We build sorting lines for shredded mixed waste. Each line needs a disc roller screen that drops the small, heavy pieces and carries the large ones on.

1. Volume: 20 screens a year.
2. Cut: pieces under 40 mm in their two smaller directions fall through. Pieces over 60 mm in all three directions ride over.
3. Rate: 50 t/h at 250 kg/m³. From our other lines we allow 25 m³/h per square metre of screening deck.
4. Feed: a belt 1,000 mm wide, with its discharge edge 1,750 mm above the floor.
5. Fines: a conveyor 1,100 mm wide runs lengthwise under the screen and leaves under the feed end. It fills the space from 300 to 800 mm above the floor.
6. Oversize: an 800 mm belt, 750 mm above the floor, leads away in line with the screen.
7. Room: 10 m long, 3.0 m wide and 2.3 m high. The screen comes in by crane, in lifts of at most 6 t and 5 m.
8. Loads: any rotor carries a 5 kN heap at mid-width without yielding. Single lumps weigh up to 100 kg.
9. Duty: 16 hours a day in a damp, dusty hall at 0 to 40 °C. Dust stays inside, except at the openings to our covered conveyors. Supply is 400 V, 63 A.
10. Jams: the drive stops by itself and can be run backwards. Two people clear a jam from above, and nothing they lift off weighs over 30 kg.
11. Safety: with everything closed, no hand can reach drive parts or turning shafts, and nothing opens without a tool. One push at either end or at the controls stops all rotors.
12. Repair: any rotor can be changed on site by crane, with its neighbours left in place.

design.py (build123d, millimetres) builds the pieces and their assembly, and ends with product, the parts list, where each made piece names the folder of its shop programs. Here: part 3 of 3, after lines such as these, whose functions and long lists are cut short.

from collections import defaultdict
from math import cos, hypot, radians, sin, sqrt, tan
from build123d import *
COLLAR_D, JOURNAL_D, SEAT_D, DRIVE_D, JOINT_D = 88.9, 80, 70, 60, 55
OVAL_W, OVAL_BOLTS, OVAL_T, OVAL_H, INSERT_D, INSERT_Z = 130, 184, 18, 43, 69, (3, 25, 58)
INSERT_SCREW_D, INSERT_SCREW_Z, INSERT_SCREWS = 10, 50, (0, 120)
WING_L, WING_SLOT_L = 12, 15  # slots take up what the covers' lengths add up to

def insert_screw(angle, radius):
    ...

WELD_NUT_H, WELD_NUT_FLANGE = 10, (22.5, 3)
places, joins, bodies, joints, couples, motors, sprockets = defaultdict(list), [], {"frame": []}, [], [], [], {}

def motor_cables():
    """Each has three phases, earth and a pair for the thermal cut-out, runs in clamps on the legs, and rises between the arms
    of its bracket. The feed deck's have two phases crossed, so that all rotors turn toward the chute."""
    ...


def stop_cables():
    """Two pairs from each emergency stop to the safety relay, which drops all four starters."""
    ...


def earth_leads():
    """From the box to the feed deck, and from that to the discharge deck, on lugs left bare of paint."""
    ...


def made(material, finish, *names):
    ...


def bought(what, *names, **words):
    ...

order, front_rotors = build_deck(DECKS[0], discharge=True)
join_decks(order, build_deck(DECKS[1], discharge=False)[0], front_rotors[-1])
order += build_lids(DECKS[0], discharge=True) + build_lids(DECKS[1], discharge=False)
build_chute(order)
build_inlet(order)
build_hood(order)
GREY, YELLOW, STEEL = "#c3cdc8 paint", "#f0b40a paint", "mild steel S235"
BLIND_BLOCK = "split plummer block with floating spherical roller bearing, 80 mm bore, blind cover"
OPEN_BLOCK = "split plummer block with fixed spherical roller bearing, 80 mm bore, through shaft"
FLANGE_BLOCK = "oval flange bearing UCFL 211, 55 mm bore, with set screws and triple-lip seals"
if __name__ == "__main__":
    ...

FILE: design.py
    GEAR_MOTOR = "shaft-mounted helical-bevel gear motor 400 V 5.5 kW, 63 rpm, 830 Nm, 60 mm hollow shaft, with 450 mm torque arm and thermal cut-out"
    STARTER = ("starter box 400 V 63 A, IP55, with inlet socket, lockable main switch, fuses, start, stop, reverse and emergency stop buttons, "
               "safety relay, and four reversing starters with overload relays and instant jam relays")
    STOP = "emergency stop station 24 V, IP65, latching, with two break contacts, on its mounting plate"
    product = {
        "name": "Disc roller screen",
        "yearly": 20,

        "pieces": {
            **made(STEEL, GREY, "Foot", "Leg", "Side rail", "Cross rail", "Beam", "Cross beam", "Tie", "Gusset", "Motor arm", "Arm cap",
                   "Motor pad", "Lower wall", "Ledge", "Ledge rib", "End flange", "Lug", "Lug rib", "Upper wall", "Top flange",
                   "Middle flange", "Wall rib", "Centre rib", "Rotor tube", "End plate", "Chute floor", "Left cheek", "Right cheek",
                   "Chute flange", "Joint wall", "Joint lug", "Joint skirt", "Back plate", "Inlet plate", "Guard tab", "Box plate",
                   "Seal band"),
            **made(STEEL, "#5c5049 paint", "Hopper side", "Hopper front", "Hopper back", "Hopper hanger"),
            **made(STEEL, YELLOW, "Front guard", "Middle guard", "Rear guard", "Joint guard", "Guard lid", "Joint lid", "Lid tongue",
                   "Guard band", "Guard end", "Guard back", "Long back", "Shaft shroud", "Sleeve band", "Shroud foot", "Joint shroud",
                   "Shroud cap"),
            **made(STEEL, "blackened steel", "End washer", "Drive spacer"),
            **made("wear steel 450 HB", GREY, "Disc"),
            **made("steel C45", "steel", "Idle stub", "Chain stub", "Drive stub", "Joint idle stub", "Joint chain stub"),
            **made("steel C45", "blackened steel", "Sprocket", "Joint sprocket"),
            **made("rubber NBR", "black rubber", "Wall seal"),
            **made("stainless steel 304", "stainless steel", "Long cover", "Short cover", "Joint cover", "Plain arch", "Tapped arch"),
            **made("stainless steel 304", "black paint", "Handle"),
            **made("PVC", "clear", "Curtain"),  # soft, plasticised PVC, whose strips the waste pushes aside
            **bought(BLIND_BLOCK, "Blind block", material="cast iron", finish=GREY),
            **bought(BLIND_BLOCK, "Floating bearing", material="bearing steel 100Cr6", finish="steel"),
            **bought(OPEN_BLOCK, "Open block", material="cast iron", finish=GREY),
            **bought(OPEN_BLOCK, "Fixed bearing", material="bearing steel 100Cr6", finish="steel"),
            **bought(FLANGE_BLOCK, "Flange block", material="cast iron", finish=GREY),
            **bought(FLANGE_BLOCK, "Flange bearing", material="bearing steel 100Cr6", finish="steel",
                     threads=[{"male": False, "d": INSERT_SCREW_D, "pitch": 1.5, "from": list(insert_screw(angle, INSERT_D / 2).position),
                               "to": list(insert_screw(angle, JOINT_D / 2).position)} for angle in INSERT_SCREWS]),
            **bought(GEAR_MOTOR, "Gear motor", material="cast iron", finish="#6f8794 paint", grams=120000),
            **bought(GEAR_MOTOR, "Hollow shaft", material="steel C45", finish="steel"),
            **bought("press-in closing cap for an 85 mm bore, 8 mm wide, rubber-covered steel", "Motor cap", material=STEEL, finish="black rubber"),
            **bought("torque arm buffer 80 x 18 x 25, 70 Shore A", "Buffer", material="rubber NR", finish="black rubber"),
            **bought(STARTER, "Starter box", material=STEEL, finish=GREY, grams=25000),
            **bought(STARTER, "Main switch", "Door stop", material="PA6", finish="#c0281e plastic"),
            **bought(STOP, "Stop station", material="aluminium A380", finish=YELLOW, grams=700),
            **bought(STOP, "Stop button", material="PA6", finish="#c0281e plastic"),
            **bought("twin clamp DIN 3015-3, 14 mm, on its weld plate", "Cable clamp", material=STEEL, finish=GREY),
            # The chain's plates are of this steel; its pins, bushes and rollers are case hardened
            **bought("roller chain ANSI 100, 42 links, breaking load 87 kN", "Chain", material="steel C45", finish="blackened steel"),
            **bought("parallel key DIN 6885 A 20x12x80", "Sprocket key", material="steel C45", finish="steel"),
            **bought("parallel key DIN 6885 A 16x10x80", "Joint sprocket key", material="steel C45", finish="steel"),
            **bought("parallel key DIN 6885 A 18x11x110", "Drive key", material="steel C45", finish="steel"),
            **bought("ISO4026 M12x20", "Set screw"),
            **bought("ISO4026 M10x10", "Bearing screw"),
            **bought("wing screw DIN 316 M6x12, with nylon locking patch", "Wing screw", material="stainless steel 304", finish="stainless steel",
                     threads=[{"male": True, "d": 6, "pitch": 1, "from": [0, 0, 0], "to": [0, 0, -WING_L]}]),
            **bought("flanged weld nut ISO 21670 M8", "Weld nut", material=STEEL, finish=YELLOW,
                     threads=[{"male": False, "d": 8, "pitch": 1.25, "from": [0, 0, 0], "to": [0, 0, WELD_NUT_H]}]),
            # Bolts and lock nuts are zinc plated, and those on the frame are painted over once tight
            **{name: {"bought": name.replace("Bolt", "ISO4017").replace("Nut", "ISO10511"), "finish": GREY}
               for name in places if name.startswith(("Bolt", "Nut"))},
            **bought("ISO4017 M6x12", "Bolt M6x12", material="stainless steel 304", finish="stainless steel"),
        },
        "bodies": bodies,
        "joins": joins,
        "joints": joints,
        "couples": couples,
        "cables": [*motor_cables(), *stop_cables(), *earth_leads()],
        "order": order,
        # The main switch only makes the starters live, and their buttons start the motors
        "show": [{"move": {"main switch": 90}, "seconds": 0.5}, {"move": {body: 2160 for body in motors}, "seconds": 5.7, "steady": True}],
        "carries": [{"on": ["Rotor tube-6"], "newtons": 5000}],
        "spec": {"volts": 400, "watts": len(motors) * 5500,
                 "loads": [{"joint": body, "newton_metres": 830} for body in motors]},
    }
